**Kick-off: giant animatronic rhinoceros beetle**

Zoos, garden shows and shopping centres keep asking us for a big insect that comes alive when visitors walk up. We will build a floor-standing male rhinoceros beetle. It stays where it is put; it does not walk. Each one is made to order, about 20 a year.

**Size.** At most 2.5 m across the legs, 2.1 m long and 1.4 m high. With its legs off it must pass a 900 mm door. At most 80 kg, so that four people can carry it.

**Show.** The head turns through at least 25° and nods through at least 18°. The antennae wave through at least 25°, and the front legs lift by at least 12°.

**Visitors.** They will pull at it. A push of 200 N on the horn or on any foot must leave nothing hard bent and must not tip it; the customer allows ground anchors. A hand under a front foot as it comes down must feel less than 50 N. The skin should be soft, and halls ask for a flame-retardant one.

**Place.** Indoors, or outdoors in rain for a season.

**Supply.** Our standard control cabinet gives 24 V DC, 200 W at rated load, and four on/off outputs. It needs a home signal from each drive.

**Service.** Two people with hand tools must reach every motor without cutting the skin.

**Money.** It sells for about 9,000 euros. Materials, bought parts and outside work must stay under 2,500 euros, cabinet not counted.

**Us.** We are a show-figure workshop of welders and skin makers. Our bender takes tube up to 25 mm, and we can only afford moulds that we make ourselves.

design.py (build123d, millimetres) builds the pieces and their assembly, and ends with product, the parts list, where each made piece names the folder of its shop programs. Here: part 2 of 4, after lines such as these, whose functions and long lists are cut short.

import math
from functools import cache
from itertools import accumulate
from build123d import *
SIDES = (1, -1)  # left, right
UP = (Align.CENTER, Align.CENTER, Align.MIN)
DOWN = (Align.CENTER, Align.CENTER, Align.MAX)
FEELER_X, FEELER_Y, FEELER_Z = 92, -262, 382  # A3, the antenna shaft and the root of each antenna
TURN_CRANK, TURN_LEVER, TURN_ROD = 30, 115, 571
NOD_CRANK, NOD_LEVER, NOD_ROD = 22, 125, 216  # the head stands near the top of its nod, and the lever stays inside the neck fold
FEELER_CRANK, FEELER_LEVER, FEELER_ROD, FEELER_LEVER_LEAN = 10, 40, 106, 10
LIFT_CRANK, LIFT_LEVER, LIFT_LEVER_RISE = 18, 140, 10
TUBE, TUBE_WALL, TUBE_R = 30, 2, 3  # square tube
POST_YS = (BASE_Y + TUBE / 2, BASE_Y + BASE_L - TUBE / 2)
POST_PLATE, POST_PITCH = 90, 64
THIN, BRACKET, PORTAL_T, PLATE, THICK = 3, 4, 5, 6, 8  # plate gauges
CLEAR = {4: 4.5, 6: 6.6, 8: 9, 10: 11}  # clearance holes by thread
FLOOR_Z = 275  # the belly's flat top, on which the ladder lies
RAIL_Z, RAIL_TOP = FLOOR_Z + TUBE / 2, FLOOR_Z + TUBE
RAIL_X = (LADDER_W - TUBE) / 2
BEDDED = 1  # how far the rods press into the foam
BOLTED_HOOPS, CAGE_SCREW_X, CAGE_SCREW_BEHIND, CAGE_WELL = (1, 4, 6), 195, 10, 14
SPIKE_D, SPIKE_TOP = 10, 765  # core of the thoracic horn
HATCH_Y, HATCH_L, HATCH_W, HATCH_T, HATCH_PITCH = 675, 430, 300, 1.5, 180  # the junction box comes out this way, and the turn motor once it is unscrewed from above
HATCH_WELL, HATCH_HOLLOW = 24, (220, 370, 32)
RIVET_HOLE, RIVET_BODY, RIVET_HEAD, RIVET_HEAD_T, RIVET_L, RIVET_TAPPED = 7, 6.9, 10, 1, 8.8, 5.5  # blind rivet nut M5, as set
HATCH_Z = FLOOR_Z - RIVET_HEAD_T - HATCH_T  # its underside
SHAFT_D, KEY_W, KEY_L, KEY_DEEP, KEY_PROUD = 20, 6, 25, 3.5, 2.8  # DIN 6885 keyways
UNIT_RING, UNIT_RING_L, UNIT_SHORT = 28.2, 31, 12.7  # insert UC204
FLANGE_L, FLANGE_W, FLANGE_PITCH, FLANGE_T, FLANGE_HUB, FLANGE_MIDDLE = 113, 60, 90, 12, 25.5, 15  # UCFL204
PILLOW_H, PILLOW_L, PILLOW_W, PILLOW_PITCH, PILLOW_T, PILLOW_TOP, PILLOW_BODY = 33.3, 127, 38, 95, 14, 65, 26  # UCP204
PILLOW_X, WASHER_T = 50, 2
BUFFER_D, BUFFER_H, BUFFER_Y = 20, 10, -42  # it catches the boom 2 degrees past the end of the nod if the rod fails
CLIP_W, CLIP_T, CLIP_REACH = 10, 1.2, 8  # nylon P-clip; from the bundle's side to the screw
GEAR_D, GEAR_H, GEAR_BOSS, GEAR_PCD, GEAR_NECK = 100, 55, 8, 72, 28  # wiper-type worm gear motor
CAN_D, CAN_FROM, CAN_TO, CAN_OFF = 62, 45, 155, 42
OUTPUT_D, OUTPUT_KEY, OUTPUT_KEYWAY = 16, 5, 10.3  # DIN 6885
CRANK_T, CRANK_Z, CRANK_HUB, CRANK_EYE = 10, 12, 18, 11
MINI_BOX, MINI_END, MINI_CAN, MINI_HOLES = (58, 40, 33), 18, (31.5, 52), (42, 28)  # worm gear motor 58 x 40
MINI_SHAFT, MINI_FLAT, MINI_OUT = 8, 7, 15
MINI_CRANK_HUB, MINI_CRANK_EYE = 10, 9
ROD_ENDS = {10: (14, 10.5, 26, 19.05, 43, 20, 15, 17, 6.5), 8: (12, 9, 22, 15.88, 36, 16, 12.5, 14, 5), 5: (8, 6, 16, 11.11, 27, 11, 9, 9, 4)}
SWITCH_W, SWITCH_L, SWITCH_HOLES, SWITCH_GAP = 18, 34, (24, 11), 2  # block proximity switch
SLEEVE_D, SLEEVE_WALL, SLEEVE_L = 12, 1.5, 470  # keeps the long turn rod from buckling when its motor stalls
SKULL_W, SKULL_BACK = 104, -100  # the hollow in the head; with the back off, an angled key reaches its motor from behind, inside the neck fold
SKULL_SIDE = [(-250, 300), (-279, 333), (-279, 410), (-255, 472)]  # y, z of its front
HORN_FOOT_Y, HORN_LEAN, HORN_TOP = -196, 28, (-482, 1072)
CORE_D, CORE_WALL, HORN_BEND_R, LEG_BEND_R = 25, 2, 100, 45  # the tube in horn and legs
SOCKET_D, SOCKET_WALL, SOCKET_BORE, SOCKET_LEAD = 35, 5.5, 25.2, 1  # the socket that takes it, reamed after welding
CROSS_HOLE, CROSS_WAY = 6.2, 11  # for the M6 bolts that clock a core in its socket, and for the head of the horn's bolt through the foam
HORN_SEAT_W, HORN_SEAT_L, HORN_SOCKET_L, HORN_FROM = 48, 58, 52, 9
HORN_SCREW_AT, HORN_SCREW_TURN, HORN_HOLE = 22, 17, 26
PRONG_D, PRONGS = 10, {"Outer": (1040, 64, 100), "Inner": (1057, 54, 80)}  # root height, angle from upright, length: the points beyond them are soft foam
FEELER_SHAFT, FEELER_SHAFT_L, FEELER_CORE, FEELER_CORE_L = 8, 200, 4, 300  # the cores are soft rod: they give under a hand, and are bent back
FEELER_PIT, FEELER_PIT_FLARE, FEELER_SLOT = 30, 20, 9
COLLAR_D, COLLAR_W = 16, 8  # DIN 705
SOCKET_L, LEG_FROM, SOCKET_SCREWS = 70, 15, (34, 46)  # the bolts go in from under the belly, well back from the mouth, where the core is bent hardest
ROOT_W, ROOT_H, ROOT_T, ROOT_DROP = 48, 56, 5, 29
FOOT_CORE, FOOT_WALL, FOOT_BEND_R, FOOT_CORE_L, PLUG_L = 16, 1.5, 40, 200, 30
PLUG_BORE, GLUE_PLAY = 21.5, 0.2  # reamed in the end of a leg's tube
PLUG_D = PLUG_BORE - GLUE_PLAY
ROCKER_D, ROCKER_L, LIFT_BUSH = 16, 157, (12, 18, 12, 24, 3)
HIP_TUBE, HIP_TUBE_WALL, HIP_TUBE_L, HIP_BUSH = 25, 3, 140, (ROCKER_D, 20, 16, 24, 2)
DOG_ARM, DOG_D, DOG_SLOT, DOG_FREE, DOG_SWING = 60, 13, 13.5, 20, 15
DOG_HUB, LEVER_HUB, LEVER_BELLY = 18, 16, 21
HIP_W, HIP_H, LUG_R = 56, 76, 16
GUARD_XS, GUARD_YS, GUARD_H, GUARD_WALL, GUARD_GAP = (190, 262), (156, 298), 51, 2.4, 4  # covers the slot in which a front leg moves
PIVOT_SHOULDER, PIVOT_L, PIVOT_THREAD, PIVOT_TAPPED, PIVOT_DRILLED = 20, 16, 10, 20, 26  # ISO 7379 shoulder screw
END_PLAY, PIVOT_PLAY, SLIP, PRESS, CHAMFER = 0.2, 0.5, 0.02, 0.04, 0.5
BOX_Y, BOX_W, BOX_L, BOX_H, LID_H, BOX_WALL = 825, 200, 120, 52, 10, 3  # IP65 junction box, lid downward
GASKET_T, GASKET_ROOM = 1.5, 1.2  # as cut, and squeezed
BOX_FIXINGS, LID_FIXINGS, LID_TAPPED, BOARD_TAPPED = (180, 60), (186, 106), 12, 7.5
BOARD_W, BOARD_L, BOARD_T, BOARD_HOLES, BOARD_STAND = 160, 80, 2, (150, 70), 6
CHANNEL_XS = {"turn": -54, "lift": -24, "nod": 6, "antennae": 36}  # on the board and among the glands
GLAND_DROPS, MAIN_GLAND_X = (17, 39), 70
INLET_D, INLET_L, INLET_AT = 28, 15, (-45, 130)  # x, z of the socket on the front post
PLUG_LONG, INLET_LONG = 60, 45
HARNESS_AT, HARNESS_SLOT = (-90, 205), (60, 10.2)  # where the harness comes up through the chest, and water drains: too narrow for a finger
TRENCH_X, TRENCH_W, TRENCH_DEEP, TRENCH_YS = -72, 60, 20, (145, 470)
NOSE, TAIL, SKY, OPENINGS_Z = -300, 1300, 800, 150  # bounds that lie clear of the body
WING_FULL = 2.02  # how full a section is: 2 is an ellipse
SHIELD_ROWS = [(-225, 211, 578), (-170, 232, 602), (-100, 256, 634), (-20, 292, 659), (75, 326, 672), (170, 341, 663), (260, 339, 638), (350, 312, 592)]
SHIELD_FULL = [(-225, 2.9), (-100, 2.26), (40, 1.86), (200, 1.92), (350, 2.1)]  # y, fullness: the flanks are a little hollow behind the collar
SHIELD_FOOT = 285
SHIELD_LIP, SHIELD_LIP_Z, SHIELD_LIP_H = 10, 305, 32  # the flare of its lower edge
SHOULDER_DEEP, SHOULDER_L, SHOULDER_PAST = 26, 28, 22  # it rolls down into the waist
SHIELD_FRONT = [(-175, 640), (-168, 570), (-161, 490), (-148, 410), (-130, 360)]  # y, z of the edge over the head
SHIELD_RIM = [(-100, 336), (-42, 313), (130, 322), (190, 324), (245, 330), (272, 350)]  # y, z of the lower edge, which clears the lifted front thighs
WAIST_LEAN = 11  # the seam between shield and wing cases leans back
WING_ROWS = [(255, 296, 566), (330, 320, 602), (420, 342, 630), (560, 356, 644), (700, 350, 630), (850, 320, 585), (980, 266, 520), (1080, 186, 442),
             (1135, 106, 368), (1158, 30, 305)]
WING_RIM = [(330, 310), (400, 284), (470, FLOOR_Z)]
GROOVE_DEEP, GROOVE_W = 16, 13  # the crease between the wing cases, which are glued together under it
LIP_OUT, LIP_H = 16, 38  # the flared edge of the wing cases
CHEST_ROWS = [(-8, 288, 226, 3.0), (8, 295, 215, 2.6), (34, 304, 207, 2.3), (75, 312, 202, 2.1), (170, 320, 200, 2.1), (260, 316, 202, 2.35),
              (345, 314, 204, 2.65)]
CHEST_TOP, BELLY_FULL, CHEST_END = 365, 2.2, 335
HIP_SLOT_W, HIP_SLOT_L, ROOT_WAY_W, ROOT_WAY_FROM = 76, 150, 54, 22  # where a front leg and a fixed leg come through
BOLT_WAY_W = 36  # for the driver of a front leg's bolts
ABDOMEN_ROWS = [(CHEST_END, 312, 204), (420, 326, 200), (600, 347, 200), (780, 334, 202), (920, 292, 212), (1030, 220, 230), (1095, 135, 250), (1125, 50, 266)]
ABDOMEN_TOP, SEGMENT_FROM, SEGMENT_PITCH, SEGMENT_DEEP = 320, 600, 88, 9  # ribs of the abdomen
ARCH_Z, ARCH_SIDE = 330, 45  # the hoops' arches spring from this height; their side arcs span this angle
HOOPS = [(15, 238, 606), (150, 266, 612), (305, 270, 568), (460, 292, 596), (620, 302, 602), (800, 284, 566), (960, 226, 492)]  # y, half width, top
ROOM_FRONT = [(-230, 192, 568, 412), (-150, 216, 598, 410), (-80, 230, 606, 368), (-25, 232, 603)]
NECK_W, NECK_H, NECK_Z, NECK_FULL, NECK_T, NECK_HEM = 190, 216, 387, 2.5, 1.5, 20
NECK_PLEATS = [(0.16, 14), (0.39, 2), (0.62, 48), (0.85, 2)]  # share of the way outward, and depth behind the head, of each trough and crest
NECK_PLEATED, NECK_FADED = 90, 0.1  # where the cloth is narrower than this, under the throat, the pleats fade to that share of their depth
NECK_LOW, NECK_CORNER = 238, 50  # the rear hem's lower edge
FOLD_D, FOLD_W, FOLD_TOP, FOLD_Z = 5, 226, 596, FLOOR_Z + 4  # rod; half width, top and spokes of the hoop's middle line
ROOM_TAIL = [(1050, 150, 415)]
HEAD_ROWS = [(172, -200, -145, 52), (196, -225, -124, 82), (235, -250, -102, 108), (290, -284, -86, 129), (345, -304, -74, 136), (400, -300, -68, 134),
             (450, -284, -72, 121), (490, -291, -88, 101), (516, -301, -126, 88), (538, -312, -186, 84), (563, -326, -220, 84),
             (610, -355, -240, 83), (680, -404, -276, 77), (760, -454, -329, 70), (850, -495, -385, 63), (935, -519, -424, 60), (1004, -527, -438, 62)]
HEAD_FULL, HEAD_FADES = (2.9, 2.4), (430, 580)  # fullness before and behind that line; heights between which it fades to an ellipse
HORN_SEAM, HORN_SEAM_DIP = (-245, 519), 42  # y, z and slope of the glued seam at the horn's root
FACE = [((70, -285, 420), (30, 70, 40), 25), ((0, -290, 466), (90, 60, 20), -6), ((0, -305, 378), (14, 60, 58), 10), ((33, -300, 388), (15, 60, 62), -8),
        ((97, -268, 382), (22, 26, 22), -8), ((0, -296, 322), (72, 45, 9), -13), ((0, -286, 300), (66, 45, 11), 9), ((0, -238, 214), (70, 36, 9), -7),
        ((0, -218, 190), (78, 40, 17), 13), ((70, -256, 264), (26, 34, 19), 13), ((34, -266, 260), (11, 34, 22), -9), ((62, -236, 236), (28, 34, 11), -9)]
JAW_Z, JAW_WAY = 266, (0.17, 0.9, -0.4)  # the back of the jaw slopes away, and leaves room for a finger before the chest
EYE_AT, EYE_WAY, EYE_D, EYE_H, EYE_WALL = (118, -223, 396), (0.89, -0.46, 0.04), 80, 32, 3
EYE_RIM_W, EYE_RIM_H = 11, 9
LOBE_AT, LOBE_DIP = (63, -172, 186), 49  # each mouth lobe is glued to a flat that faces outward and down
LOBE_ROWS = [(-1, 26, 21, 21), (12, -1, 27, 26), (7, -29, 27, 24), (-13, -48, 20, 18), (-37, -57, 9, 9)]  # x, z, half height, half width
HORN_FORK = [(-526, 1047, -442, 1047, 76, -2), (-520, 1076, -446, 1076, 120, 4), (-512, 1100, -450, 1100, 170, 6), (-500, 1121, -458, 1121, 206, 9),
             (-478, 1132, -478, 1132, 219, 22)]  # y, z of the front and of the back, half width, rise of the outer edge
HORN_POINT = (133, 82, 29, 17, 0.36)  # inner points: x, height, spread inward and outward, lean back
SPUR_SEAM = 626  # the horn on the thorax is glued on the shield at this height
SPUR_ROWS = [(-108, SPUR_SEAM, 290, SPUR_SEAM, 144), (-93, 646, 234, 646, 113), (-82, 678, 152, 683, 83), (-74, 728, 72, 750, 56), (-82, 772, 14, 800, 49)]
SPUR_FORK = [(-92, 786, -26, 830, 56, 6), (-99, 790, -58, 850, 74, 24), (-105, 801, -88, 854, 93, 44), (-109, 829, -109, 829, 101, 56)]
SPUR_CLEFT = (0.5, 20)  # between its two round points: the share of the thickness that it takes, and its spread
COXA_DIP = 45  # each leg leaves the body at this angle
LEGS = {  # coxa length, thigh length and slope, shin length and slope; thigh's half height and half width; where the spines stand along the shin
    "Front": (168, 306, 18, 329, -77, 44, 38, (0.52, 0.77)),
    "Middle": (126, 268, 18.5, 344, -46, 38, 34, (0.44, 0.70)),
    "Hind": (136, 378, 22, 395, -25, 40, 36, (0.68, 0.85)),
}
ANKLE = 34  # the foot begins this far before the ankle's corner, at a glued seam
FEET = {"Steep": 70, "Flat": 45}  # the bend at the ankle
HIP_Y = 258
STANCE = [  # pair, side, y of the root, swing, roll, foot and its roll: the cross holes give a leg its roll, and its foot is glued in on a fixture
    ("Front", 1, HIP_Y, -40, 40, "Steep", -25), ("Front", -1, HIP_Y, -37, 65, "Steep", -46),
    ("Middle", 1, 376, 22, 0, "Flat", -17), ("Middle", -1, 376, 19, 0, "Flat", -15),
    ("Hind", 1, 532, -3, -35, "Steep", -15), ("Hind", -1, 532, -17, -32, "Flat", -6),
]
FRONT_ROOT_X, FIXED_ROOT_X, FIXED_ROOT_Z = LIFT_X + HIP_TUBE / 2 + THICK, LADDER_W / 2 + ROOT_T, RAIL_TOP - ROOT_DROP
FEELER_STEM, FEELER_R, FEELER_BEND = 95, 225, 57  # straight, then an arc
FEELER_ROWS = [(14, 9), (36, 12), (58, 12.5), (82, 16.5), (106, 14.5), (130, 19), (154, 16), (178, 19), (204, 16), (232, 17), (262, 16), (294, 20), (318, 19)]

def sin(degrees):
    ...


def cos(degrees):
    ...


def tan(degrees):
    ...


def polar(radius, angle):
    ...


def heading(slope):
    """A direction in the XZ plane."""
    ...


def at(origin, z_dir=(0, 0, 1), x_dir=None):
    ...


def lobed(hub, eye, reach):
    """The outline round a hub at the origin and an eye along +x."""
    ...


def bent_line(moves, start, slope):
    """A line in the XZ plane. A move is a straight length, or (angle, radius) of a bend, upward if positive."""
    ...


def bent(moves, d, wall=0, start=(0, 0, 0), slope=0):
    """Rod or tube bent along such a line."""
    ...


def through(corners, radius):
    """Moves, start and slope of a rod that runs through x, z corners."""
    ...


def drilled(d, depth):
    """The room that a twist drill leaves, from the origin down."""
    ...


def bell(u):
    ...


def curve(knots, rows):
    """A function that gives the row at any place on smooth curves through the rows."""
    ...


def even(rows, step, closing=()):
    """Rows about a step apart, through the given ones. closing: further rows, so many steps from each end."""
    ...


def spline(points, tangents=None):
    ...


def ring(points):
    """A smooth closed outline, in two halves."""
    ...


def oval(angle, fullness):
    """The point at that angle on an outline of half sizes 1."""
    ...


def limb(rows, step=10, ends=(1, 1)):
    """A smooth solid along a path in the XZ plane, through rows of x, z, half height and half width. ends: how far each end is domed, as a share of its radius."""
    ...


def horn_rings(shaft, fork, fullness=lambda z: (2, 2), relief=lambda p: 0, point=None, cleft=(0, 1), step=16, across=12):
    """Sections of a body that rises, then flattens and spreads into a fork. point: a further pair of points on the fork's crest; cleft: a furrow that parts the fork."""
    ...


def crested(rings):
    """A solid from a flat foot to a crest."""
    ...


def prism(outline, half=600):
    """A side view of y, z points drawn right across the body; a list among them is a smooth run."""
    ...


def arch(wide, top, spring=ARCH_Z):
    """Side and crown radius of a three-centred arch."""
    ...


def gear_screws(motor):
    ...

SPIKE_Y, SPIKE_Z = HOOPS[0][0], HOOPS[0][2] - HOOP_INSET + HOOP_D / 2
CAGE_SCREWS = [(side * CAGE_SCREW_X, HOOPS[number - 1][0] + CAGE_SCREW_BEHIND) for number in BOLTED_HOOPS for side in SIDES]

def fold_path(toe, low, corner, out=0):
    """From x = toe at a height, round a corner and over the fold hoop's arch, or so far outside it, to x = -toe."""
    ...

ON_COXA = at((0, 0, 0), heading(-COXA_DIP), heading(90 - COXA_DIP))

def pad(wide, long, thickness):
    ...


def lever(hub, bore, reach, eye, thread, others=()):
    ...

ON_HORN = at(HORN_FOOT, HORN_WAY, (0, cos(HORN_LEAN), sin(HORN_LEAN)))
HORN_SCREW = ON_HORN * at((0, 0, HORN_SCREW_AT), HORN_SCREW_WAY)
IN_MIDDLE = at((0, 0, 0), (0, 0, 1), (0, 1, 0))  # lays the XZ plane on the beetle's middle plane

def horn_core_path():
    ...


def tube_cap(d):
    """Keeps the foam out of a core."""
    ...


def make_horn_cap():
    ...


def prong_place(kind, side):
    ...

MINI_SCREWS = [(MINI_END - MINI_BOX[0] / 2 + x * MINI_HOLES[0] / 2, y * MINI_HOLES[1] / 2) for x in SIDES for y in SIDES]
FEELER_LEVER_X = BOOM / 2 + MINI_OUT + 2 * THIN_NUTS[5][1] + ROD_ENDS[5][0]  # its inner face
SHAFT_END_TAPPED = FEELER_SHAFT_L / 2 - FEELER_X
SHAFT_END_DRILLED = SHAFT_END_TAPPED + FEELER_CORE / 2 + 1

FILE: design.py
def make_antenna_shaft():
    """Along z and centred: a cross hole and a set screw for each antenna, and a flat for the lever."""
    with BuildPart() as shaft:
        Cylinder((FEELER_SHAFT - 2 * SLIP) / 2, FEELER_SHAFT_L)
        chamfer(shaft.edges().filter_by(GeomType.CIRCLE), CHAMFER)
        with Locations((0, MINI_FLAT - FEELER_SHAFT / 2, FEELER_LEVER_X)):
            Box(FEELER_SHAFT, FEELER_SHAFT, THICK, align=(Align.CENTER, Align.MIN, Align.MIN), mode=Mode.SUBTRACT)
        for side in SIDES:
            with Locations(at((0, 0, side * FEELER_X), (*polar(1, -FEELER_LEVER_LEAN), 0))):
                Cylinder(FEELER_CORE / 2 + 0.05, 2 * FEELER_SHAFT, mode=Mode.SUBTRACT)
            with Locations(at((0, 0, side * FEELER_X), (0, 0, side))):
                Cylinder(4 / 2, SHAFT_END_TAPPED, align=UP, mode=Mode.SUBTRACT)
            with Locations(at((0, 0, side * FEELER_SHAFT_L / 2), (0, 0, side))):
                add(drilled(3.3, SHAFT_END_DRILLED), mode=Mode.SUBTRACT)
    return shaft.part


def mini_lever(reach):
    """An M4 set screw bears on the shaft's flat from -x."""
    with BuildPart() as arm:
        add(lever(MINI_CRANK_HUB, MINI_SHAFT, reach, MINI_CRANK_EYE, 5))
        with Locations(at((0, 0, THICK / 2), (-1, 0, 0))):
            Cylinder(4 / 2, 2 * MINI_CRANK_HUB, align=UP, mode=Mode.SUBTRACT)
    return arm.part


def make_antenna_lever():
    return mini_lever(FEELER_LEVER)


def make_antenna_crank():
    return mini_lever(FEELER_CRANK)


def feeler_core_path():
    arc = FEELER_R * math.radians(FEELER_BEND - 8)
    return dict(moves=[FEELER_STEM + FEELER_SHAFT / 2, (FEELER_BEND - 8, FEELER_R), FEELER_CORE_L - FEELER_STEM - arc], start=(-FEELER_SHAFT / 2, 0, 0),
                slope=0)


def make_antenna_core():
    return bent(d=FEELER_CORE, **feeler_core_path())


# ================================================================ cranks, rockers and leg cores
def keyed_crank(throw, pin=8):
    """The keyway, and an M5 set screw over the key, lie away from the pin."""
    with BuildPart() as crank:
        with BuildSketch():
            add(lobed(CRANK_HUB, CRANK_EYE, throw))
            Circle(OUTPUT_D / 2, mode=Mode.SUBTRACT)
            Rectangle(OUTPUT_KEYWAY, OUTPUT_KEY, align=(Align.MAX, Align.CENTER), mode=Mode.SUBTRACT)
            with Locations((throw, 0)):
                Circle(pin / 2, mode=Mode.SUBTRACT)
        extrude(amount=CRANK_T)
        with Locations(at((0, 0, CRANK_T / 2), (-1, 0, 0))):
            Cylinder(5 / 2, 2 * CRANK_HUB, align=UP, mode=Mode.SUBTRACT)
    return crank.part


def make_turn_crank():
    return keyed_crank(TURN_CRANK)


def make_nod_crank():
    return keyed_crank(NOD_CRANK)


def make_lift_crank():
    return keyed_crank(LIFT_CRANK, 10)


def make_rocker():
    with BuildPart() as bar:
        Cylinder(ROCKER_D / 2 - SLIP, ROCKER_L, align=UP)
        with Locations(at((0, 0, ROCKER_L)), at((0, 0, 0), (0, 0, -1))):
            add(drilled(PIVOT_THREAD - 1.5, PIVOT_DRILLED), mode=Mode.SUBTRACT)
            Cylinder(PIVOT_THREAD / 2, PIVOT_TAPPED, align=DOWN, mode=Mode.SUBTRACT)
    return bar.part


DOG_PLAY = math.degrees((DOG_SLOT - DOG_D) / 2 / DOG_ARM)


def make_lift_lever():
    with BuildPart() as arm:
        with BuildSketch():
            add(lobed(LEVER_HUB, LEVER_BELLY, DOG_ARM))
            with Locations((DOG_ARM, 0)):
                add(lobed(LEVER_BELLY, CRANK_EYE, LIFT_LEVER - DOG_ARM))
            with Locations(polar(DOG_ARM, -DOG_FREE / 2)):
                Circle(DOG_SLOT)  # keeps the wall thick at the slot's upper end, where the dog bears
            Circle(ROCKER_D / 2 + 0.1, mode=Mode.SUBTRACT)
            SlotArc(CenterArc((0, 0), DOG_ARM, DOG_PLAY - DOG_FREE / 2, DOG_FREE - 2 * DOG_PLAY, mode=Mode.PRIVATE), DOG_SLOT, mode=Mode.SUBTRACT)
            with Locations((LIFT_LEVER, 0)):
                Circle(10 / 2, mode=Mode.SUBTRACT)
        extrude(amount=THICK)
    return arm.part


def make_dog_arm():
    return lever(DOG_HUB, HIP_TUBE + 0.2, DOG_ARM, CRANK_EYE, 8)


def make_hip_sleeve():
    with BuildPart() as sleeve:
        Cylinder(HIP_TUBE / 2, HIP_TUBE_L, align=UP)
        Cylinder(HIP_BUSH[1] / 2, HIP_TUBE_L, align=UP, mode=Mode.SUBTRACT)
    return sleeve.part


def make_hip_plate():
    return pad(HIP_W, HIP_H, THICK)


def make_left_hip_guard():
    """A roof on three walls, open toward the flank, with a notch for the hip plate."""
    (x0, x1), (y0, y1) = GUARD_XS, GUARD_YS
    with BuildPart() as guard:
        with Locations((x0, y0, FLOOR_Z)):
            Box(x1 - x0, y1 - y0, GUARD_H, align=Align.MIN)
        fillet(guard.edges().filter_by(Axis.Z).group_by(Axis.X)[0], 4)
        offset(amount=-GUARD_WALL, openings=[guard.faces().sort_by(Axis.Z)[0], guard.faces().sort_by(Axis.X)[-1]])
        with Locations((FRONT_ROOT_X, HIP_Y, FLOOR_Z)):
            Box(4 * GUARD_GAP, HIP_W + 2 * GUARD_GAP, 3 * GUARD_H, mode=Mode.SUBTRACT)
    return guard.part


def make_right_hip_guard():
    with BuildPart() as guard:
        add(make_left_hip_guard().mirror(Plane.YZ))
    return guard.part


def make_pushrod_sleeve():
    with BuildPart() as sleeve:
        Cylinder(SLEEVE_D / 2, SLEEVE_L)
        Cylinder(SLEEVE_D / 2 - SLEEVE_WALL, SLEEVE_L, mode=Mode.SUBTRACT)
    return sleeve.part


def leg_joints(pair):
    """Hip, knee and ankle of a leg whose root is the origin and which lies in the XZ plane."""
    coxa, thigh, thigh_slope, shin, shin_slope = LEGS[pair][:5]
    return list(accumulate((heading(-COXA_DIP) * coxa, heading(thigh_slope) * thigh, heading(shin_slope) * shin)))


def leg_core_path(pair):
    hip, knee, ankle = leg_joints(pair)
    return through([(p.X, p.Z) for p in (heading(-COXA_DIP) * LEG_FROM, hip, knee, ankle - heading(LEGS[pair][4]) * ANKLE)], LEG_BEND_R)


def cross_holes(pair):
    """Where the bolts pass a core: one set of holes for the roll of the left leg, and one for that of the right."""
    rolls = sorted({side * roll for name, side, _, _, roll, *_ in STANCE if name == pair})
    return [ON_COXA * Rot(0, 0, -roll) * at((0, 0, z), (-1, 0, 0)) for roll in rolls for z in SOCKET_SCREWS]


def shin_end(pair):
    way = heading(LEGS[pair][4])
    return at(leg_joints(pair)[2] - way * ANKLE, way)


def leg_core(pair):
    with BuildPart() as core:
        add(bent(d=CORE_D, wall=CORE_WALL, **leg_core_path(pair)))
        with Locations(*cross_holes(pair)):
            Cylinder(CROSS_HOLE / 2, SOCKET_D, mode=Mode.SUBTRACT)
        with Locations(shin_end(pair)):
            Cylinder(PLUG_BORE / 2, PLUG_L + 1, align=DOWN, mode=Mode.SUBTRACT)
    return core.part


def make_front_leg_core():
    return leg_core("Front")


def make_middle_leg_core():
    return leg_core("Middle")


def make_hind_leg_core():
    return leg_core("Hind")


def foot_core_path(kind):
    return through([(-ANKLE - PLUG_L, 0), (0, 0), polar(FOOT_CORE_L, FEET[kind])], FOOT_BEND_R)


def foot_core(kind):
    return bent(d=FOOT_CORE, wall=FOOT_WALL, **foot_core_path(kind))


def make_steep_foot_core():
    return foot_core("Steep")


def make_flat_foot_core():
    return foot_core("Flat")


def make_foot_cap():
    return tube_cap(FOOT_CORE)


def toe_place(kind):
    return at(heading(FEET[kind]) * FOOT_CORE_L, heading(FEET[kind]))


def make_foot_plug():
    """Takes the foot's tube, and goes into the end of the leg's."""
    with BuildPart() as plug:
        Cylinder(PLUG_D / 2, PLUG_L, align=UP)
        chamfer(plug.edges().filter_by(GeomType.CIRCLE), CHAMFER)
        Cylinder(FOOT_CORE / 2 + 0.125, PLUG_L, align=UP, mode=Mode.SUBTRACT)
    return plug.part


def socket_place(pair, side, y, swing, *_):
    x, z = (FRONT_ROOT_X, RAIL_Z) if pair == "Front" else (FIXED_ROOT_X, FIXED_ROOT_Z)
    return Pos(side * x, y, z) * Rot(0, 0, 0 if side > 0 else 180) * Rot(side * swing, 0, 0)


def leg_bolts(leg):
    """Where the heads of a leg's two bolts bear."""
    return [socket_place(*leg) * ON_COXA * at((-SOCKET_D / 2, 0, z), (-1, 0, 0)) for z in SOCKET_SCREWS]


def leg_place(pair, side, y, swing, roll, *_):
    return socket_place(pair, side, y, swing) * Rot(0, COXA_DIP, 0) * Rot(side * roll, 0, 0) * Rot(0, -COXA_DIP, 0)


def foot_place(pair, side, y, swing, roll, kind, foot_roll):
    return leg_place(pair, side, y, swing, roll) * Pos(leg_joints(pair)[2]) * Rot(0, -LEGS[pair][4], 0) * Rot(side * foot_roll, 0, 0)


# ================================================================ bought parts
CAP_HEADS = {3: (5.5, 2.5), 4: (7, 3), 6: (10, 5), 5: (8.5, 4), 8: (13, 6), 10: (16, 8)}  # ISO 4762: head and key


def hexagon(across_flats, z, height):
    with BuildPart() as prism_:
        with BuildSketch(Plane.XY.offset(z)):
            RegularPolygon(across_flats / 2, 6, major_radius=False)
        extrude(amount=height)
    return prism_.part


@cache
def make_cap_screw(d, length):
    head, key = CAP_HEADS[d]
    with BuildPart() as screw:
        Cylinder(head / 2, d, align=UP)
        Cylinder(d / 2, length, align=DOWN)
        add(hexagon(key, d / 2, d), mode=Mode.SUBTRACT)
    return screw.part


@cache
def make_set_screw(d, length):
    with BuildPart() as screw:
        Cylinder(d / 2, length, align=DOWN)
        chamfer(screw.edges().sort_by(Axis.Z)[0], d / 10)
        add(hexagon(d / 2, -0.4 * length, length), mode=Mode.SUBTRACT)
    return screw.part


@cache
def make_pan_screw(d, length, head, high):
    with BuildPart() as screw:
        Cylinder(head / 2, high, align=UP)
        fillet(screw.edges().sort_by(Axis.Z)[-1], 0.45 * high)
        Cylinder(d / 2, length, align=DOWN)
        with Locations((0, 0, high)), PolarLocations(0, 2, angular_range=180):
            Box(head / 2, head / 9, high, mode=Mode.SUBTRACT)
    return screw.part


@cache
def make_button_screw(d, length, head, high, key):
    with BuildPart() as screw:
        Cylinder(head / 2, high, align=UP)
        fillet(screw.edges().sort_by(Axis.Z)[-1], 0.85 * high)
        Cylinder(d / 2, length, align=DOWN)
        add(hexagon(key, 0.4 * high, high), mode=Mode.SUBTRACT)
    return screw.part


def make_rivet_nut():
    """As set: its neck is folded to a collar behind the rail's wall."""
    with BuildPart() as nut:
        Cylinder(RIVET_HEAD / 2, RIVET_HEAD_T, align=UP)
        Cylinder(RIVET_BODY / 2, RIVET_L, align=DOWN)
        with Locations((0, 0, -TUBE_WALL)):
            Cylinder(1.35 * RIVET_HOLE / 2, RIVET_L - RIVET_TAPPED - TUBE_WALL, align=DOWN)
        Cylinder(5 / 2, 3 * RIVET_L, mode=Mode.SUBTRACT)
        with Locations((0, 0, RIVET_TAPPED - RIVET_L)):
            Cylinder(5.6 / 2, RIVET_L, align=UP, mode=Mode.SUBTRACT)
    return nut.part


@cache
def make_nut(d, across_flats, height):
    with BuildPart() as nut:
        add(hexagon(across_flats, 0, height))
        Cylinder(d / 2, height, align=UP, mode=Mode.SUBTRACT)
    return nut.part


def make_washer():
    """ISO 7089 M10."""
    with BuildPart() as washer:
        Cylinder(20 / 2, WASHER_T, align=UP)
        Cylinder(10.5 / 2, WASHER_T, align=UP, mode=Mode.SUBTRACT)
    return washer.part


def make_cable_clip(bundle):
    """A P-clip; the origin is its screw, and the bundle lies along y, toward -x."""
    reach = bundle / 2 + CLIP_REACH
    with BuildPart() as clip:
        with BuildSketch(Plane.XZ):
            with Locations((-reach, 0)):
                Rectangle(reach + CLIP_W / 2, 2 * CLIP_T, align=Align.MIN)
            with Locations((-reach, bundle / 2 + CLIP_T)):
                Circle(bundle / 2 + CLIP_T)
                Circle(bundle / 2, mode=Mode.SUBTRACT)
        extrude(amount=CLIP_W / 2, both=True)
        fillet(clip.edges().filter_by(Axis.Z).group_by(Axis.X)[-1], 0.4 * CLIP_W)
        Cylinder(CLEAR[4] / 2, CLIP_W, mode=Mode.SUBTRACT)
    return clip.part


def make_threaded_rod(d, length):
    with BuildPart() as rod:
        Cylinder(d / 2, length, align=DOWN)
    return rod.part


def make_shoulder_screw():
    with BuildPart() as screw:
        Cylinder(PIVOT_THREAD / 2, PIVOT_L, align=DOWN)
        Cylinder(LIFT_BUSH[0] / 2 - SLIP, PIVOT_SHOULDER, align=UP)
        with Locations((0, 0, PIVOT_SHOULDER)):
            Cylinder(9, 8, align=UP)
        add(hexagon(6, PIVOT_SHOULDER + 3, 6), mode=Mode.SUBTRACT)
    return screw.part


def make_key():
    with BuildPart() as key:
        with BuildSketch(Plane.YZ.offset(SHAFT_D / 2 - KEY_DEEP)):
            SlotOverall(KEY_L, KEY_W, rotation=90)
        extrude(amount=KEY_W)
    return key.part


def make_collar():
    with BuildPart() as collar:
        Cylinder(COLLAR_D / 2, COLLAR_W)
        chamfer(collar.edges().filter_by(GeomType.CIRCLE), CHAMFER)
        Cylinder(FEELER_SHAFT / 2, COLLAR_W, mode=Mode.SUBTRACT)
        with Locations(at((0, 0, 0), (1, 0, 0))):
            Cylinder(4 / 2, COLLAR_D, align=UP, mode=Mode.SUBTRACT)
    return collar.part


def make_bush(bore, outside, length, flange, flange_t):
    with BuildPart() as bush:
        Cylinder((outside + PRESS) / 2, length - flange_t, align=DOWN)  # sold oversize, for a seat reamed H7
        chamfer(bush.edges().sort_by(Axis.Z)[0], 0.4)
        Cylinder(flange / 2, flange_t, align=UP)
        Cylinder(bore / 2, 2 * length, mode=Mode.SUBTRACT)
    return bush.part


def make_buffer():
    with BuildPart() as buffer:
        Cylinder(BUFFER_D / 2, BUFFER_H, align=UP)
        fillet(buffer.edges().sort_by(Axis.Z)[-1], 2)
        Cylinder(6 / 2, 10, align=DOWN)
    return buffer.part


def make_flange_housing():
    with BuildPart() as housing:
        with BuildSketch():
            with PolarLocations(0, 2):
                add(lobed(FLANGE_W / 2, (FLANGE_L - FLANGE_PITCH) / 2, FLANGE_PITCH / 2))
            with PolarLocations(FLANGE_PITCH / 2, 2):
                Circle(6, mode=Mode.SUBTRACT)
        extrude(amount=FLANGE_T)
        with Locations((0, 0, FLANGE_T)):
            Cone(FLANGE_W / 2 - 2, FLANGE_W / 2 - 3, FLANGE_HUB - FLANGE_T, align=UP)
        with Locations(at((0, 0, 19), (1, 1.2, 0))):
            Cylinder(3, FLANGE_W / 2 + 7, align=UP)  # grease nipple
        with Locations((0, 0, FLANGE_HUB)):
            Cylinder(20, 6, mode=Mode.SUBTRACT)  # the seal lies a little deep
        Cylinder(UNIT_RING / 2 + 0.05, 3 * FLANGE_HUB, mode=Mode.SUBTRACT)
    return housing.part


def make_pillow_housing():
    """The shaft lies along y."""
    hub = PILLOW_TOP - PILLOW_H
    with BuildPart() as housing:
        with BuildSketch():
            RectangleRounded(PILLOW_L, PILLOW_W, 11)
            with PolarLocations(PILLOW_PITCH / 2, 2):
                SlotOverall(18, 13, mode=Mode.SUBTRACT)
        extrude(amount=PILLOW_T)
        with BuildSketch(Plane.XZ):
            with Locations((0, PILLOW_H)):
                Circle(hub)
            Polygon((-hub - 3, PILLOW_T), (hub + 3, PILLOW_T), (hub, PILLOW_H), (-hub, PILLOW_H), align=None)
        extrude(amount=PILLOW_BODY / 2, both=True)
        with Locations(at((0, 0, PILLOW_H), (0, 0, 1))):
            Cylinder(3, hub + 7, align=UP)  # grease nipple
        with Locations(*(at((0, side * PILLOW_BODY / 2, PILLOW_H), (0, 1, 0)) for side in SIDES)):
            Cylinder(21.5, 7, mode=Mode.SUBTRACT)  # the seals lie deep
            Cylinder(UNIT_RING / 2 + 0.05, 2 * PILLOW_BODY, mode=Mode.SUBTRACT)
    return housing.part


GRUB_AT = UNIT_RING_L - UNIT_SHORT - 4


def make_inner_ring():
    """The origin is the bearing's middle; the long end, with its grub screw toward +x, points up."""
    with BuildPart() as inner:
        with Locations((0, 0, -UNIT_SHORT)):
            Cylinder(UNIT_RING / 2, UNIT_RING_L, align=UP)
            Cylinder(SHAFT_D / 2, UNIT_RING_L, align=UP, mode=Mode.SUBTRACT)
        with Locations(at((0, 0, GRUB_AT), (1, 0, 0))):
            Cylinder(6 / 2, UNIT_RING, align=UP, mode=Mode.SUBTRACT)
    return inner.part


CAN_AT = (-CAN_OFF, -GEAR_BOSS - GEAR_H / 2)
GEAR_TAPPED = 14


def make_gear_motor():
    """Seats on z = 0 by three bosses; the worm and the motor lie along +x."""
    with BuildPart() as motor:
        with Locations((0, 0, -GEAR_BOSS)):
            Cylinder(GEAR_D / 2, GEAR_H, align=DOWN)
        fillet(motor.edges().filter_by(GeomType.CIRCLE), 6)
        with Locations(at((0, *CAN_AT), (1, 0, 0))):
            Cylinder(16, 2 * CAN_FROM)
            with Locations((0, 0, CAN_FROM)):
                Cylinder(CAN_D / 2 + 2, 8, align=UP)
                Cylinder(CAN_D / 2, CAN_TO - CAN_FROM - 8, align=UP)
                Cylinder(9, CAN_TO - CAN_FROM, align=UP)  # the lead's sealed plug
        with Locations((0, 0, -GEAR_BOSS)):
            Cylinder(GEAR_NECK / 2, GEAR_BOSS + CRANK_Z - 1, align=UP)
        with Locations(*gear_screws(Location())):
            Cylinder(7, GEAR_BOSS, align=DOWN)
            Cylinder(6 / 2, GEAR_TAPPED, align=DOWN, mode=Mode.SUBTRACT)
        with Locations((0, 0, -GEAR_H / 2)):
            Cylinder(OUTPUT_D / 2 + 0.05, GEAR_H, align=UP, mode=Mode.SUBTRACT)
    return motor.part


def make_gear_motor_shaft():
    with BuildPart() as shaft:
        with Locations((0, 0, -GEAR_H / 2)):
            Cylinder((OUTPUT_D - SLIP) / 2, GEAR_H / 2 + CRANK_Z + CRANK_T - 0.5, align=UP)
        chamfer(shaft.edges().sort_by(Axis.Z)[-1], CHAMFER)
        with Locations((0, 0, CRANK_Z)):
            Box(OUTPUT_KEYWAY - 0.3, OUTPUT_KEY - SLIP, CRANK_T - 1.5, align=(Align.MAX, Align.CENTER, Align.MIN))  # its key
    return shaft.part


MINI_TAIL = MINI_END - MINI_BOX[0] - MINI_CAN[1]


def make_small_motor():
    """Seats on z = 0; the motor lies along -x."""
    with BuildPart() as motor:
        with Locations((MINI_END, 0, 0)):
            Box(*MINI_BOX, align=(Align.MAX, Align.CENTER, Align.MAX))
        fillet(motor.edges().filter_by(Axis.Z), 3)
        with Locations(at((MINI_TAIL, 0, -MINI_BOX[2] / 2), (1, 0, 0))):
            Cylinder(MINI_CAN[0] / 2, MINI_CAN[1], align=UP)
            Cylinder(6, 2.4, align=DOWN)
        Cylinder(13 / 2, 1, align=UP)
        Cylinder(MINI_SHAFT / 2 + 0.05, MINI_BOX[2], mode=Mode.SUBTRACT)
        with Locations(*MINI_SCREWS):
            Cylinder(4 / 2, 6, align=DOWN, mode=Mode.SUBTRACT)
    return motor.part


def make_small_motor_shaft():
    with BuildPart() as shaft:
        with Locations((0, 0, MINI_OUT)):
            Cylinder((MINI_SHAFT - SLIP) / 2, MINI_OUT + MINI_BOX[2] / 2, align=DOWN)
        with Locations((MINI_SHAFT / 2 - MINI_FLAT, 0, MINI_OUT)):
            Box(MINI_SHAFT, MINI_SHAFT, 12, align=(Align.MAX, Align.CENTER, Align.MAX), mode=Mode.SUBTRACT)
    return shaft.part


def make_rod_end_eye(d):
    """The ball's bore lies along z, the tapped shank along +x."""
    _, wide, head, ball, reach, thread, shank, flats, hexagon_l = ROD_ENDS[d]
    with BuildPart() as eye:
        Cylinder(head / 2, wide)
        with Locations(at((reach, 0, 0), (-1, 0, 0), (0, 1, 0))):
            Cylinder(shank / 2 - 0.1, reach - head / 2 + 1, align=UP)
            add(hexagon(flats, 0, hexagon_l))
            Cylinder(d / 2, thread, align=UP, mode=Mode.SUBTRACT)
        Sphere(ball / 2 + 0.03, mode=Mode.SUBTRACT)
    return eye.part


def make_rod_end_ball(d):
    wide, ball = ROD_ENDS[d][0], ROD_ENDS[d][3]
    with BuildPart() as inner:
        Sphere(ball / 2)
        Box(2 * ball, 2 * ball, wide, mode=Mode.INTERSECT)
        Cylinder(d / 2, wide, mode=Mode.SUBTRACT)
    return inner.part


def make_park_switch():
    """Senses along -x, from its face at the origin."""
    with BuildPart() as switch:
        Box(SWITCH_L, SWITCH_W, SWITCH_W, align=(Align.MIN, Align.CENTER, Align.MIN))
        chamfer(switch.edges().filter_by(Axis.Z), 1)
        with Locations(*((SWITCH_HOLES[0], side * SWITCH_HOLES[1] / 2) for side in SIDES)):
            Cylinder(3.2 / 2, SWITCH_W, align=UP, mode=Mode.SUBTRACT)
    return switch.part


def grid(pitches):
    return [(x * pitches[0] / 2, y * pitches[1] / 2) for x in SIDES for y in SIDES]


GLAND_HOLES = [*((x, z, 12) for z in GLAND_DROPS for x in CHANNEL_XS.values()), (MAIN_GLAND_X, sum(GLAND_DROPS) / 2, 16)]  # x, height, thread


def make_junction_box():
    """Its back lies on z = 0, and the glands' tapped wall is toward -y."""
    with BuildPart() as box:
        with BuildSketch():
            RectangleRounded(BOX_W, BOX_L, 6)
        extrude(amount=BOX_H)
        with Locations((0, 0, BOX_WALL)):
            Box(BOX_W - 2 * BOX_WALL, BOX_L - 2 * BOX_WALL, BOX_H, align=UP, mode=Mode.SUBTRACT)
        with Locations(*grid(LID_FIXINGS)):
            Cylinder(5.5, BOX_H, align=UP)
        with Locations(*grid(BOARD_HOLES)):
            Cylinder(3.5, BOX_WALL + BOARD_STAND, align=UP)
        with Locations((0, 0, BOX_H)), Locations(*grid(LID_FIXINGS)):
            Cylinder(4 / 2, LID_TAPPED, align=DOWN, mode=Mode.SUBTRACT)
        with Locations((0, 0, BOX_WALL + BOARD_STAND)), Locations(*grid(BOARD_HOLES)):
            Cylinder(3 / 2, BOARD_TAPPED, align=DOWN, mode=Mode.SUBTRACT)
        with Locations(*grid(BOX_FIXINGS)):
            Cylinder(CLEAR[4] / 2, BOX_WALL, align=UP, mode=Mode.SUBTRACT)
        for x, z, d in GLAND_HOLES:
            with Locations(at((x, -BOX_L / 2, z), (0, 1, 0))):
                Cylinder(d / 2, BOX_WALL, align=UP, mode=Mode.SUBTRACT)
    return box.part


def make_junction_lid():
    with BuildPart() as lid:
        with BuildSketch():
            RectangleRounded(BOX_W, BOX_L, 6)
        extrude(amount=LID_H)
        fillet(lid.edges().group_by(Axis.Z)[-1], 2)
        split(bisect_by=Plane.XY.offset(GASKET_ROOM))
        Box(BOX_W - 2 * BOX_WALL, BOX_L - 2 * BOX_WALL, LID_H - BOX_WALL, align=UP, mode=Mode.SUBTRACT)
        with Locations(*grid(LID_FIXINGS)):
            Cylinder(5.5, LID_H - 1, align=UP)
            Cylinder(CLEAR[4] / 2, LID_H, align=UP, mode=Mode.SUBTRACT)
    return lid.part


def make_sealing_washer():
    """For the screws that go through the box's back."""
    with BuildPart() as washer:
        Cylinder(9 / 2, GASKET_T, align=UP)
        Cylinder(4 / 2, GASKET_T, align=UP, mode=Mode.SUBTRACT)
    return washer.part


def make_box_gasket():
    with BuildPart() as gasket:
        with BuildSketch():
            RectangleRounded(BOX_W, BOX_L, 6)
            Rectangle(BOX_W - 2 * BOX_WALL, BOX_L - 2 * BOX_WALL, mode=Mode.SUBTRACT)
            with Locations(*grid(LID_FIXINGS)):
                Circle(5.6, mode=Mode.SUBTRACT)
        extrude(amount=GASKET_T / 2, both=True)
    return gasket.part


GLANDS = {12: (15, 22), 16: (19, 25)}  # across flats, height


def make_gland(thread, cable):
    flats, high = GLANDS[thread]
    with BuildPart() as gland:
        Cylinder(flats / 2 + 0.8, high, align=UP)
        fillet(gland.edges().sort_by(Axis.Z)[-1], 3)
        add(hexagon(flats, 0, 3.5))
        Cylinder(thread / 2, 8, align=DOWN)
        Cylinder(cable / 2, 3 * high, mode=Mode.SUBTRACT)
    return gland.part


def make_inlet():
    """Its flange seats on z = 0, and the plug comes from +z."""
    with BuildPart() as inlet:
        Cylinder(INLET_D / 2 + 4, 3, align=UP)
        Cylinder(INLET_D / 2, 2 * INLET_L)
        Cylinder(12, INLET_LONG - 12, align=DOWN)  # the back shell seals and grips the riser
        with Locations(at((0, 0, 12 - INLET_LONG), (0, 0, -1))):
            Cone(12, 8, 12, align=UP)
    return inlet.part


def make_inlet_nut():
    return make_nut(INLET_D, INLET_D + 6, 5)


def make_plug():
    with BuildPart() as plug:
        Cylinder(INLET_D / 2 + 4, 20, align=UP)
        Cylinder(13, 44, align=UP)
        with Locations((0, 0, 44)):
            Cone(13, 8, PLUG_LONG - 44, align=UP)
        Cylinder(INLET_D / 2, INLET_L - 3, align=UP, mode=Mode.SUBTRACT)
    return plug.part


def make_board():
    """The driver board: a current-limiting bridge for each motor, and the park signals passed on."""
    with BuildPart() as board:
        with BuildSketch():
            Rectangle(BOARD_W, BOARD_L)
            with Locations(*grid(BOARD_HOLES)):
                Circle(3.2 / 2, mode=Mode.SUBTRACT)
        extrude(amount=BOARD_T)
    return board.part


# ================================================================ body skin
@cache
def room():
    """The hollow of the body: straight from hoop to hoop."""
    outlines = []
    for y, wide, top, *higher in ROOM_FRONT + HOOPS + ROOM_TAIL:
        spring = max([ARCH_Z, *higher])
        side = arch(wide, top, spring)[0]
        left = [Vector(wide - side * (1 - cos(a)), y, spring + side * sin(a)) for a in (0, ARCH_SIDE / 2, ARCH_SIDE)]
        right = [Vector(-p.X, p.Y, p.Z) for p in left[::-1]]
        feet = Vector(wide, y, FLOOR_Z), Vector(-wide, y, FLOOR_Z)
        outlines.append(Wire([Edge.make_line(feet[0], left[0]), Edge.make_three_point_arc(*left), Edge.make_three_point_arc(left[-1], (0, y, top), right[0]),
                              Edge.make_three_point_arc(*right), Edge.make_line(right[-1], feet[1]), Edge.make_line(feet[1], feet[0])]))
    return Solid.make_loft(outlines, ruled=True)


def vault(points):
    """A section from a smooth run of points and the line that closes it."""
    return Wire([spline(points), Edge.make_line(points[-1], points[0])])


def waist(z):
    """y, z on the seam between shield and wing cases."""
    y, low = SHIELD_RIM[-1]
    return y + (z - low) * tan(WAIST_LEAN), z


def shield_side():
    return prism([(SHIELD_FRONT[0][0], SKY), SHIELD_FRONT + SHIELD_RIM, waist(SKY)])


def wing_side():
    return prism([waist(SKY), [SHIELD_RIM[-1], *WING_RIM], (TAIL, FLOOR_Z), (TAIL, SKY)])

def belly_side():
    return prism([(NOSE, 0), (NOSE, SHIELD_FRONT[0][1]), SHIELD_FRONT + SHIELD_RIM, [SHIELD_RIM[-1], *WING_RIM], (TAIL, FLOOR_Z), (TAIL, 0)])


def spike_hole():
    return Solid.make_cylinder(SPIKE_D / 2 + 0.1, SPIKE_TOP + 5 - ARCH_Z, Plane((0, SPIKE_Y, ARCH_Z)))


def shield_point(y, wide, top, angle, fullness):
    u, v = oval(angle, fullness)
    z = SHIELD_FOOT + (top - SHIELD_FOOT) * v
    dip = SHOULDER_DEEP * bell(min(y - waist(z)[0] - SHOULDER_PAST, 0) / SHOULDER_L)
    return Vector((wide - dip + SHIELD_LIP * bell(max(z - SHIELD_LIP_Z, 0) / SHIELD_LIP_H)) * u, y, z - dip * v)


@cache
def shield_form():
    full, flank = curve(*zip(*((y, [n]) for y, n in SHIELD_FULL))), (0, 3, 6, 9, 13, 18, 24, 31, 39, 48, 58, 68, 79)
    return Solid.make_loft([vault([shield_point(y, wide, top, angle, full(y)[0]) for angle in (*flank, 90, *(180 - a for a in flank[::-1]))])
                            for y, wide, top in even(SHIELD_ROWS, 20)])


def make_shield():
    with BuildPart() as shield:
        add(shield_form())
        add(shield_side(), mode=Mode.INTERSECT)
        split(bisect_by=Plane.XY.offset(SPUR_SEAM), keep=Keep.BOTTOM)
        add(room(), mode=Mode.SUBTRACT)
        add(spike_hole(), mode=Mode.SUBTRACT)
    return shield.part


@cache
def spur_form():
    return crested(horn_rings(SPUR_ROWS, SPUR_FORK, cleft=SPUR_CLEFT, across=24))


def make_thoracic_horn():
    with BuildPart() as spur:
        add(spur_form())
        add(spike_hole(), mode=Mode.SUBTRACT)
    return spur.part


@cache
def wing_form():
    """The left half of the dome, and a little more: it dips to the groove and flares at its edge."""
    sections, foot = [], FLOOR_Z - 6
    for y, wide, top in even(WING_ROWS, 50):
        points, fade = [], min(1, (top - foot) / 150)
        for a in (0, 3, 6, 10, 15, 22, 30, 39, 48, 57, 65, 72, 78, 82, 85, 88, 90):
            u, v = oval(a, WING_FULL)
            x, z = wide * u, (top - foot) * v
            points.append(Vector(x + fade * LIP_OUT * u * bell(z / LIP_H) - BEDDED * v, y, foot + z - fade * GROOVE_DEEP * math.exp(-x / GROOVE_W)))
        corner = Vector(-BEDDED, y, foot)
        sections.append(Wire([spline(points), Edge.make_line(points[-1], corner), Edge.make_line(corner, points[0])]))
    return Solid.make_loft(sections)


@cache
def make_left_wing_case():
    with BuildPart() as wing:
        add(wing_form())
        add(wing_side(), mode=Mode.INTERSECT)
        add(room(), mode=Mode.SUBTRACT)
        split(bisect_by=Plane.YZ)
    return wing.part


def make_right_wing_case():
    with BuildPart() as wing:
        add(make_left_wing_case().mirror(Plane.YZ))
    return wing.part


FIXED_LEGS = [leg for leg in STANCE if leg[0] != "Front"]


@cache
def belly_openings():
    """Upright openings for the posts, the harness, the legs' roots, the back's screws and the hatch, and the channel that takes the cables under the middle rung."""
    with BuildPart() as openings:
        with BuildSketch(Plane.XY.offset(OPENINGS_Z)):
            for leg in STANCE[:2]:
                root, hip = socket_place(*leg).position, (socket_place(*leg) * Pos(heading(-COXA_DIP) * HIP_SLOT_L)).position
                SlotCenterPoint(tuple((root + hip) / 2)[:2], tuple(hip)[:2], HIP_SLOT_W)
            Rectangle(2 * (FRONT_ROOT_X - THICK - GUARD_GAP), 2 * TAIL, mode=Mode.SUBTRACT)
            with Locations((0, HIP_Y + HIP_W / 2 + GUARD_GAP)):
                Rectangle(TAIL, TAIL, align=(Align.CENTER, Align.MIN), mode=Mode.SUBTRACT)
            for leg in FIXED_LEGS:
                axis = Plane(socket_place(*leg) * ON_COXA)
                with Locations(Location(tuple(axis.origin)[:2], math.degrees(math.atan2(axis.z_dir.Y, axis.z_dir.X))) * Pos(SOCKET_L / 2, 0)):
                    RectangleRounded(SOCKET_L + 4, SOCKET_D + 6, 6)
                with Locations(tuple(axis.origin)[:2]):
                    RectangleRounded(2 * ROOT_T + 6, ROOT_W + 6, 2)
            with Locations(*((0, y) for y in POST_YS)):
                RectangleRounded(POST_PLATE + 4, POST_PLATE + 4, 10)
            with Locations(*CAGE_SCREWS):
                Circle(CAGE_WELL / 2)
            with Locations(HARNESS_AT):
                SlotOverall(*HARNESS_SLOT, rotation=90)
            with Locations((0, HATCH_Y)):
                RectangleRounded(HATCH_W + 3, HATCH_L + 3, 11)
        extrude(amount=FLOOR_Z + 100 - OPENINGS_Z)
        with BuildSketch(Plane((TRENCH_X, sum(TRENCH_YS) / 2, FLOOR_Z - TRENCH_DEEP))):
            RectangleRounded(TRENCH_W, TRENCH_YS[1] - TRENCH_YS[0], 10)
        extrude(amount=2 * TRENCH_DEEP)
    return openings.part


def open_channel(axis, width):
    """Runs along that plane's z, round above and open below."""
    with BuildPart() as channel:
        with BuildSketch(Plane(axis.origin, x_dir=axis.z_dir.cross(Vector(0, 0, 1)), z_dir=axis.z_dir)):
            Circle(width / 2)
            Rectangle(width, 2 * width, align=(Align.CENTER, Align.MIN))
        extrude(amount=HIP_SLOT_L)
    return channel.part


def root_ways():
    """A channel for each fixed leg: it fits closely over the leg's root, and is open below for the key."""
    return [open_channel(Plane(socket_place(*leg) * ON_COXA).offset(ROOT_WAY_FROM), ROOT_WAY_W) for leg in FIXED_LEGS]


def bolt_ways():
    """A channel for each front leg, along which a straight driver reaches both its bolts."""
    between = ON_COXA * at((-SOCKET_D / 2, 0, sum(SOCKET_SCREWS) / 2), (-1, 0, 0))
    return [open_channel(Plane(socket_place(*leg) * between), BOLT_WAY_W) for leg in STANCE[:2]]


@cache
def chest_form():
    return Solid.make_loft([vault([Vector(wide * u, y, CHEST_TOP - (CHEST_TOP - low) * v) for u, v in (oval(a, full) for a in range(0, 181, 10))])
                            for y, wide, low, full in even(CHEST_ROWS, 24)])


def make_chest():
    with BuildPart() as chest:
        add(chest_form())
        add(belly_side(), mode=Mode.INTERSECT)
        split(bisect_by=Plane.XZ.offset(-CHEST_END))
        split(bisect_by=Plane.XZ.offset(FOLD_D), keep=Keep.BOTTOM)
        add(room(), mode=Mode.SUBTRACT)
        add(belly_openings(), mode=Mode.SUBTRACT)
        add(bolt_ways(), mode=Mode.SUBTRACT)
    return chest.part


@cache
def abdomen_form():
    sections = []
    for y, wide, low in even(ABDOMEN_ROWS, SEGMENT_PITCH / 5):
        dip = SEGMENT_DEEP * sin(180 * (y - SEGMENT_FROM) / SEGMENT_PITCH) ** 4 * (y > SEGMENT_FROM)
        sections.append(vault([Vector((wide - dip) * u, y, ABDOMEN_TOP - (ABDOMEN_TOP - low - dip) * v)
                               for u, v in (oval(a, BELLY_FULL) for a in range(0, 181, 15))]))
    return Solid.make_loft(sections)


def make_abdomen():
    with BuildPart() as abdomen:
        add(abdomen_form())
        add(belly_side(), mode=Mode.INTERSECT)
        add(room(), mode=Mode.SUBTRACT)
        add(belly_openings(), mode=Mode.SUBTRACT)
        add(root_ways(), mode=Mode.SUBTRACT)
    return abdomen.part


def hatch_outline():
    with BuildPart() as block:
        with BuildSketch(Plane((0, HATCH_Y, OPENINGS_Z))):
            RectangleRounded(HATCH_W, HATCH_L, 10)
            with GridLocations(2 * RAIL_X, HATCH_PITCH, 2, 3):
                Circle(HATCH_WELL / 2, mode=Mode.SUBTRACT)
        extrude(amount=HATCH_Z - OPENINGS_Z)
    return block.part


def hatch_hollow():
    with BuildPart() as hollow:
        with BuildSketch(Plane((0, HATCH_Y, HATCH_Z))):
            RectangleRounded(*HATCH_HOLLOW[:2], 30)
        extrude(amount=-HATCH_HOLLOW[2], taper=10)
    return hollow.part


def make_hatch_pad():
    with BuildPart() as cushion:
        add(abdomen_form())
        add(hatch_outline(), mode=Mode.INTERSECT)
        add(hatch_hollow(), mode=Mode.SUBTRACT)
    return cushion.part


NECK_FROM, NECK_TO = SKULL_BACK + NECK_T, -FOLD_D  # y of the cloth's inner face, at its two hems


def neck_outline(angle, wide, high, fullness):
    """The point of an oval round the neck that lies in that direction from its middle."""
    reach = (abs(cos(angle) / wide) ** fullness + abs(sin(angle) / high) ** fullness) ** (-1 / fullness)
    return Vector(0, 0, NECK_Z) + heading(angle) * reach


def neck_point(run, angle):
    """On the cloth's inner face. The run counts the pleats' flanks, from 0 at the head; the first and the last are half flanks."""
    near = neck_outline(angle, NECK_W / 2, NECK_H / 2, NECK_FULL)
    far = neck_outline(angle, FOLD_W - NECK_HEM, *((FOLD_TOP - 2 * FOLD_D - NECK_Z, 2) if sin(angle) > 0 else (NECK_Z - NECK_LOW - NECK_HEM, 2.4)))
    deep = NECK_FADED + (1 - NECK_FADED) * sin(90 * min((far - near).length / NECK_PLEATED, 1)) ** 6
    turns = [Vector(share, deep * depth) for share, depth in NECK_PLEATS]
    turns = [-turns[0], *turns, Vector(1, NECK_TO - NECK_FROM) * 2 - turns[-1]]
    flank, t = divmod(run + 0.5, 1)
    start, way = turns[int(flank)], turns[int(flank) + 1] - turns[int(flank)]
    return near + (far - near) * (start.X + way.X * (t + sin(360 * t) / (4 * math.pi))) + Vector(0, NECK_FROM + start.Y + way.Y * sin(90 * t) ** 2, 0)


def neck_form(out, more=0):
    """The pad that shapes the cloth, or with out the cloth's outside; more: how far it runs on behind the rear hem."""
    def point(run, angle):
        normal = (neck_point(run + 0.001, angle) - neck_point(run - 0.001, angle)).cross(neck_point(run, angle + 1) - neck_point(run, angle - 1)).normalized()
        if run in (0, len(NECK_PLEATS)):
            normal = (normal + Vector(0, -1, 0)) / (1 - normal.Y)  # mitred to the hem
        return neck_point(run, angle) + normal * out

    left = Shell.make_loft([Wire([spline([point(k / 20, angle) for k in range(20 * len(NECK_PLEATS) + 1)])]) for angle in range(-90, 91, 6)]).face()
    pleats = [left, left.mirror(Plane.YZ)]
    ends = [Face(Wire([half.edges().sort_by(Axis.X)[end] for half, end in zip(pleats, (k, -1 - k))])) for k in (2, 3)]
    hem = Face(bent_line(**fold_path(0, NECK_LOW + NECK_T - out, NECK_CORNER + out, FOLD_D / 2 + out)))
    with BuildPart() as form:
        add(Solid(Shell([*pleats, *ends])).fix())
        extrude(Pos(0, NECK_TO - out) * hem, amount=out + more, dir=(0, 1, 0))
    return form.part


def neck_opening(more=0):
    """The hole in the front hem."""
    edge = [neck_outline(angle, NECK_W / 2 - NECK_HEM + more, NECK_H / 2 - NECK_HEM + more, NECK_FULL) for angle in range(0, 360, 10)]
    return Solid.extrude(Pos(0, NECK_FROM + NECK_T) * Face(ring(edge)), (0, -NECK_HEM, 0))


def make_neck_fold():
    with BuildPart() as fold:
        add(neck_form(NECK_T))
        add(neck_form(0, NECK_HEM), mode=Mode.SUBTRACT)
        add(neck_opening(), mode=Mode.SUBTRACT)
    return fold.part


# ================================================================ head skin
def face_relief(point):
    """How far cheeks, keel, lips and the eyes' rims stand out from the plain skull."""
    p = Vector(abs(point.X), point.Y, point.Z)
    height = sum(h * bell(math.hypot(*((a - b) / s for a, b, s in zip(p, centre, spread)))) for centre, spread, h in FACE)
    return height + EYE_RIM_H * bell(((p - Vector(EYE_AT)).length - EYE_D / 2 - EYE_RIM_W / 2) / EYE_RIM_W)


def head_fullness(z):
    share = sin(90 * min(max((z - HEAD_FADES[0]) / (HEAD_FADES[1] - HEAD_FADES[0]), 0), 1)) ** 2
    return [n + (2 - n) * share for n in HEAD_FULL]


@cache
def head_rings():
    """Head and horn are one surface."""
    return horn_rings([(front, z, back, z, wide) for z, front, back, wide in HEAD_ROWS], HORN_FORK, head_fullness, face_relief, HORN_POINT, step=18, across=36)


@cache
def head_form():
    with BuildPart() as head:
        add(Solid.make_loft([r for r in head_rings() if (r @ 0).Z < HEAD_FADES[1] + 40]))
        for side in SIDES:
            split(bisect_by=Plane(lobe_place(side) * LOBE_SEAT.location), keep=Keep.BOTTOM)
    return head.part


@cache
def horn_form():
    return crested([r for r in head_rings() if (r @ 0).Z > HEAD_FADES[0]])


HORN_ROOT = Plane(origin=(0, *HORN_SEAM), x_dir=(1, 0, 0), z_dir=(0, -sin(HORN_SEAM_DIP), cos(HORN_SEAM_DIP)))


def eye_place(side):
    return at((side * EYE_AT[0], *EYE_AT[1:]), (side * EYE_WAY[0], *EYE_WAY[1:]))


@cache
def skull_room():
    """Open to the back, so that the head slides on over its cage, with a slot for the antenna shaft."""
    with BuildPart() as hollow:
        add(prism([*SKULL_SIDE, (0, SKULL_SIDE[-1][1]), (0, SKULL_SIDE[0][1])], SKULL_W / 2))
        with Locations((0, FEELER_Y - FEELER_SHAFT, FEELER_Z)):
            Box(FEELER_SHAFT_L + 4, FEELER_SHAFT - FEELER_Y, FEELER_SLOT, align=(Align.CENTER, Align.MIN, Align.CENTER))
    return hollow.part


@cache
def cast_head():
    """With seats for the eyes and pits for the antennae."""
    with BuildPart() as head:
        add(head_form())
        split(bisect_by=HORN_ROOT, keep=Keep.BOTTOM)
        split(bisect_by=Plane.XZ.offset(-SKULL_BACK))
        for side in SIDES:
            split(bisect_by=Plane((0, SKULL_BACK, JAW_Z), z_dir=(side * JAW_WAY[0], *JAW_WAY[1:])), keep=Keep.BOTTOM)
        add(skull_room(), mode=Mode.SUBTRACT)
        with Locations(*map(eye_place, SIDES)):
            Cylinder(EYE_D / 2 + 0.2, EYE_H, align=UP, mode=Mode.SUBTRACT)
        with Locations(*(at((side * FEELER_X, FEELER_Y + FEELER_SHAFT + 2, FEELER_Z), (0, -1, 0)) for side in SIDES)):
            Cone(FEELER_PIT / 2, FEELER_PIT / 2 + FEELER_PIT_FLARE, 70, align=UP, mode=Mode.SUBTRACT)
    return head.part


def make_head():
    with BuildPart() as head:
        add(cast_head())
        with Locations(ON_HORN * Pos(0, 0, HORN_SOCKET_L / 2)):
            Cylinder(HORN_HOLE / 2, 200, align=UP, mode=Mode.SUBTRACT)
        with Locations(HORN_SCREW * Pos(0, 0, SOCKET_D)):
            Cylinder(CROSS_WAY / 2, EYE_AT[0], align=UP, mode=Mode.SUBTRACT)  # for the horn's bolt, behind the left eye
        with Locations(at((0, FEELER_Y, FEELER_Z), (1, 0, 0))):
            Cylinder(FEELER_CORE / 2, 3 * FEELER_X, mode=Mode.SUBTRACT)  # for the key of the antennae's set screws
    return head.part


LOBE_SEAT = Plane(origin=(0, 0, 0), z_dir=heading(-LOBE_DIP))


def lobe_place(side):
    return Pos(side * LOBE_AT[0], *LOBE_AT[1:]) * Rot(0, 0, 90 - 90 * side)


def make_mouth_lobe():
    with BuildPart() as lobe:
        add(limb(LOBE_ROWS))
        split(bisect_by=LOBE_SEAT)
    return lobe.part


def make_eye():
    radius = (EYE_D ** 2 / 4 + EYE_H ** 2) / (2 * EYE_H)
    with BuildPart() as eye:
        with Locations(Location((0, 0, EYE_H - radius), (90, 0, 0)) * Rot(0, 0, -90)):
            Sphere(radius)
            Sphere(radius - EYE_WALL, mode=Mode.SUBTRACT)
        split(bisect_by=Plane.XY)
    return eye.part


@cache
def horn_armature():
    """The room that core, cap and prongs take in the horn."""
    steel = IN_MIDDLE * bent(d=CORE_D, **horn_core_path()) + Pos(0, *HORN_TOP) * make_horn_cap()
    for kind, (_, _, length) in PRONGS.items():
        for side in SIDES:
            steel += prong_place(kind, side) * Solid.make_cylinder(PRONG_D / 2, length + PRONG_D, Plane.XY.offset(-PRONG_D))
    return steel


def make_horn():
    with BuildPart() as shaft:
        add(horn_form())
        split(bisect_by=HORN_ROOT)
        add(horn_armature(), mode=Mode.SUBTRACT)
    return shaft.part


def along_bend(straight, radius, angle, run):
    """x, z at that distance along a path that starts along +x and then bends upward."""
    turned = min(max(run - straight, 0) / radius, math.radians(angle))
    rest = max(run - straight - radius * math.radians(angle), 0)
    return min(run, straight) + radius * math.sin(turned) + rest * math.cos(turned), radius * (1 - math.cos(turned)) + rest * math.sin(turned)


@cache
def feeler_form():
    return limb([(*along_bend(FEELER_STEM, FEELER_R, FEELER_BEND, run), r, r) for run, r in FEELER_ROWS], step=7, ends=(0, 1))


def make_antenna():
    with BuildPart() as antenna:
        add(feeler_form())
        add(make_antenna_core(), mode=Mode.SUBTRACT)
    return antenna.part
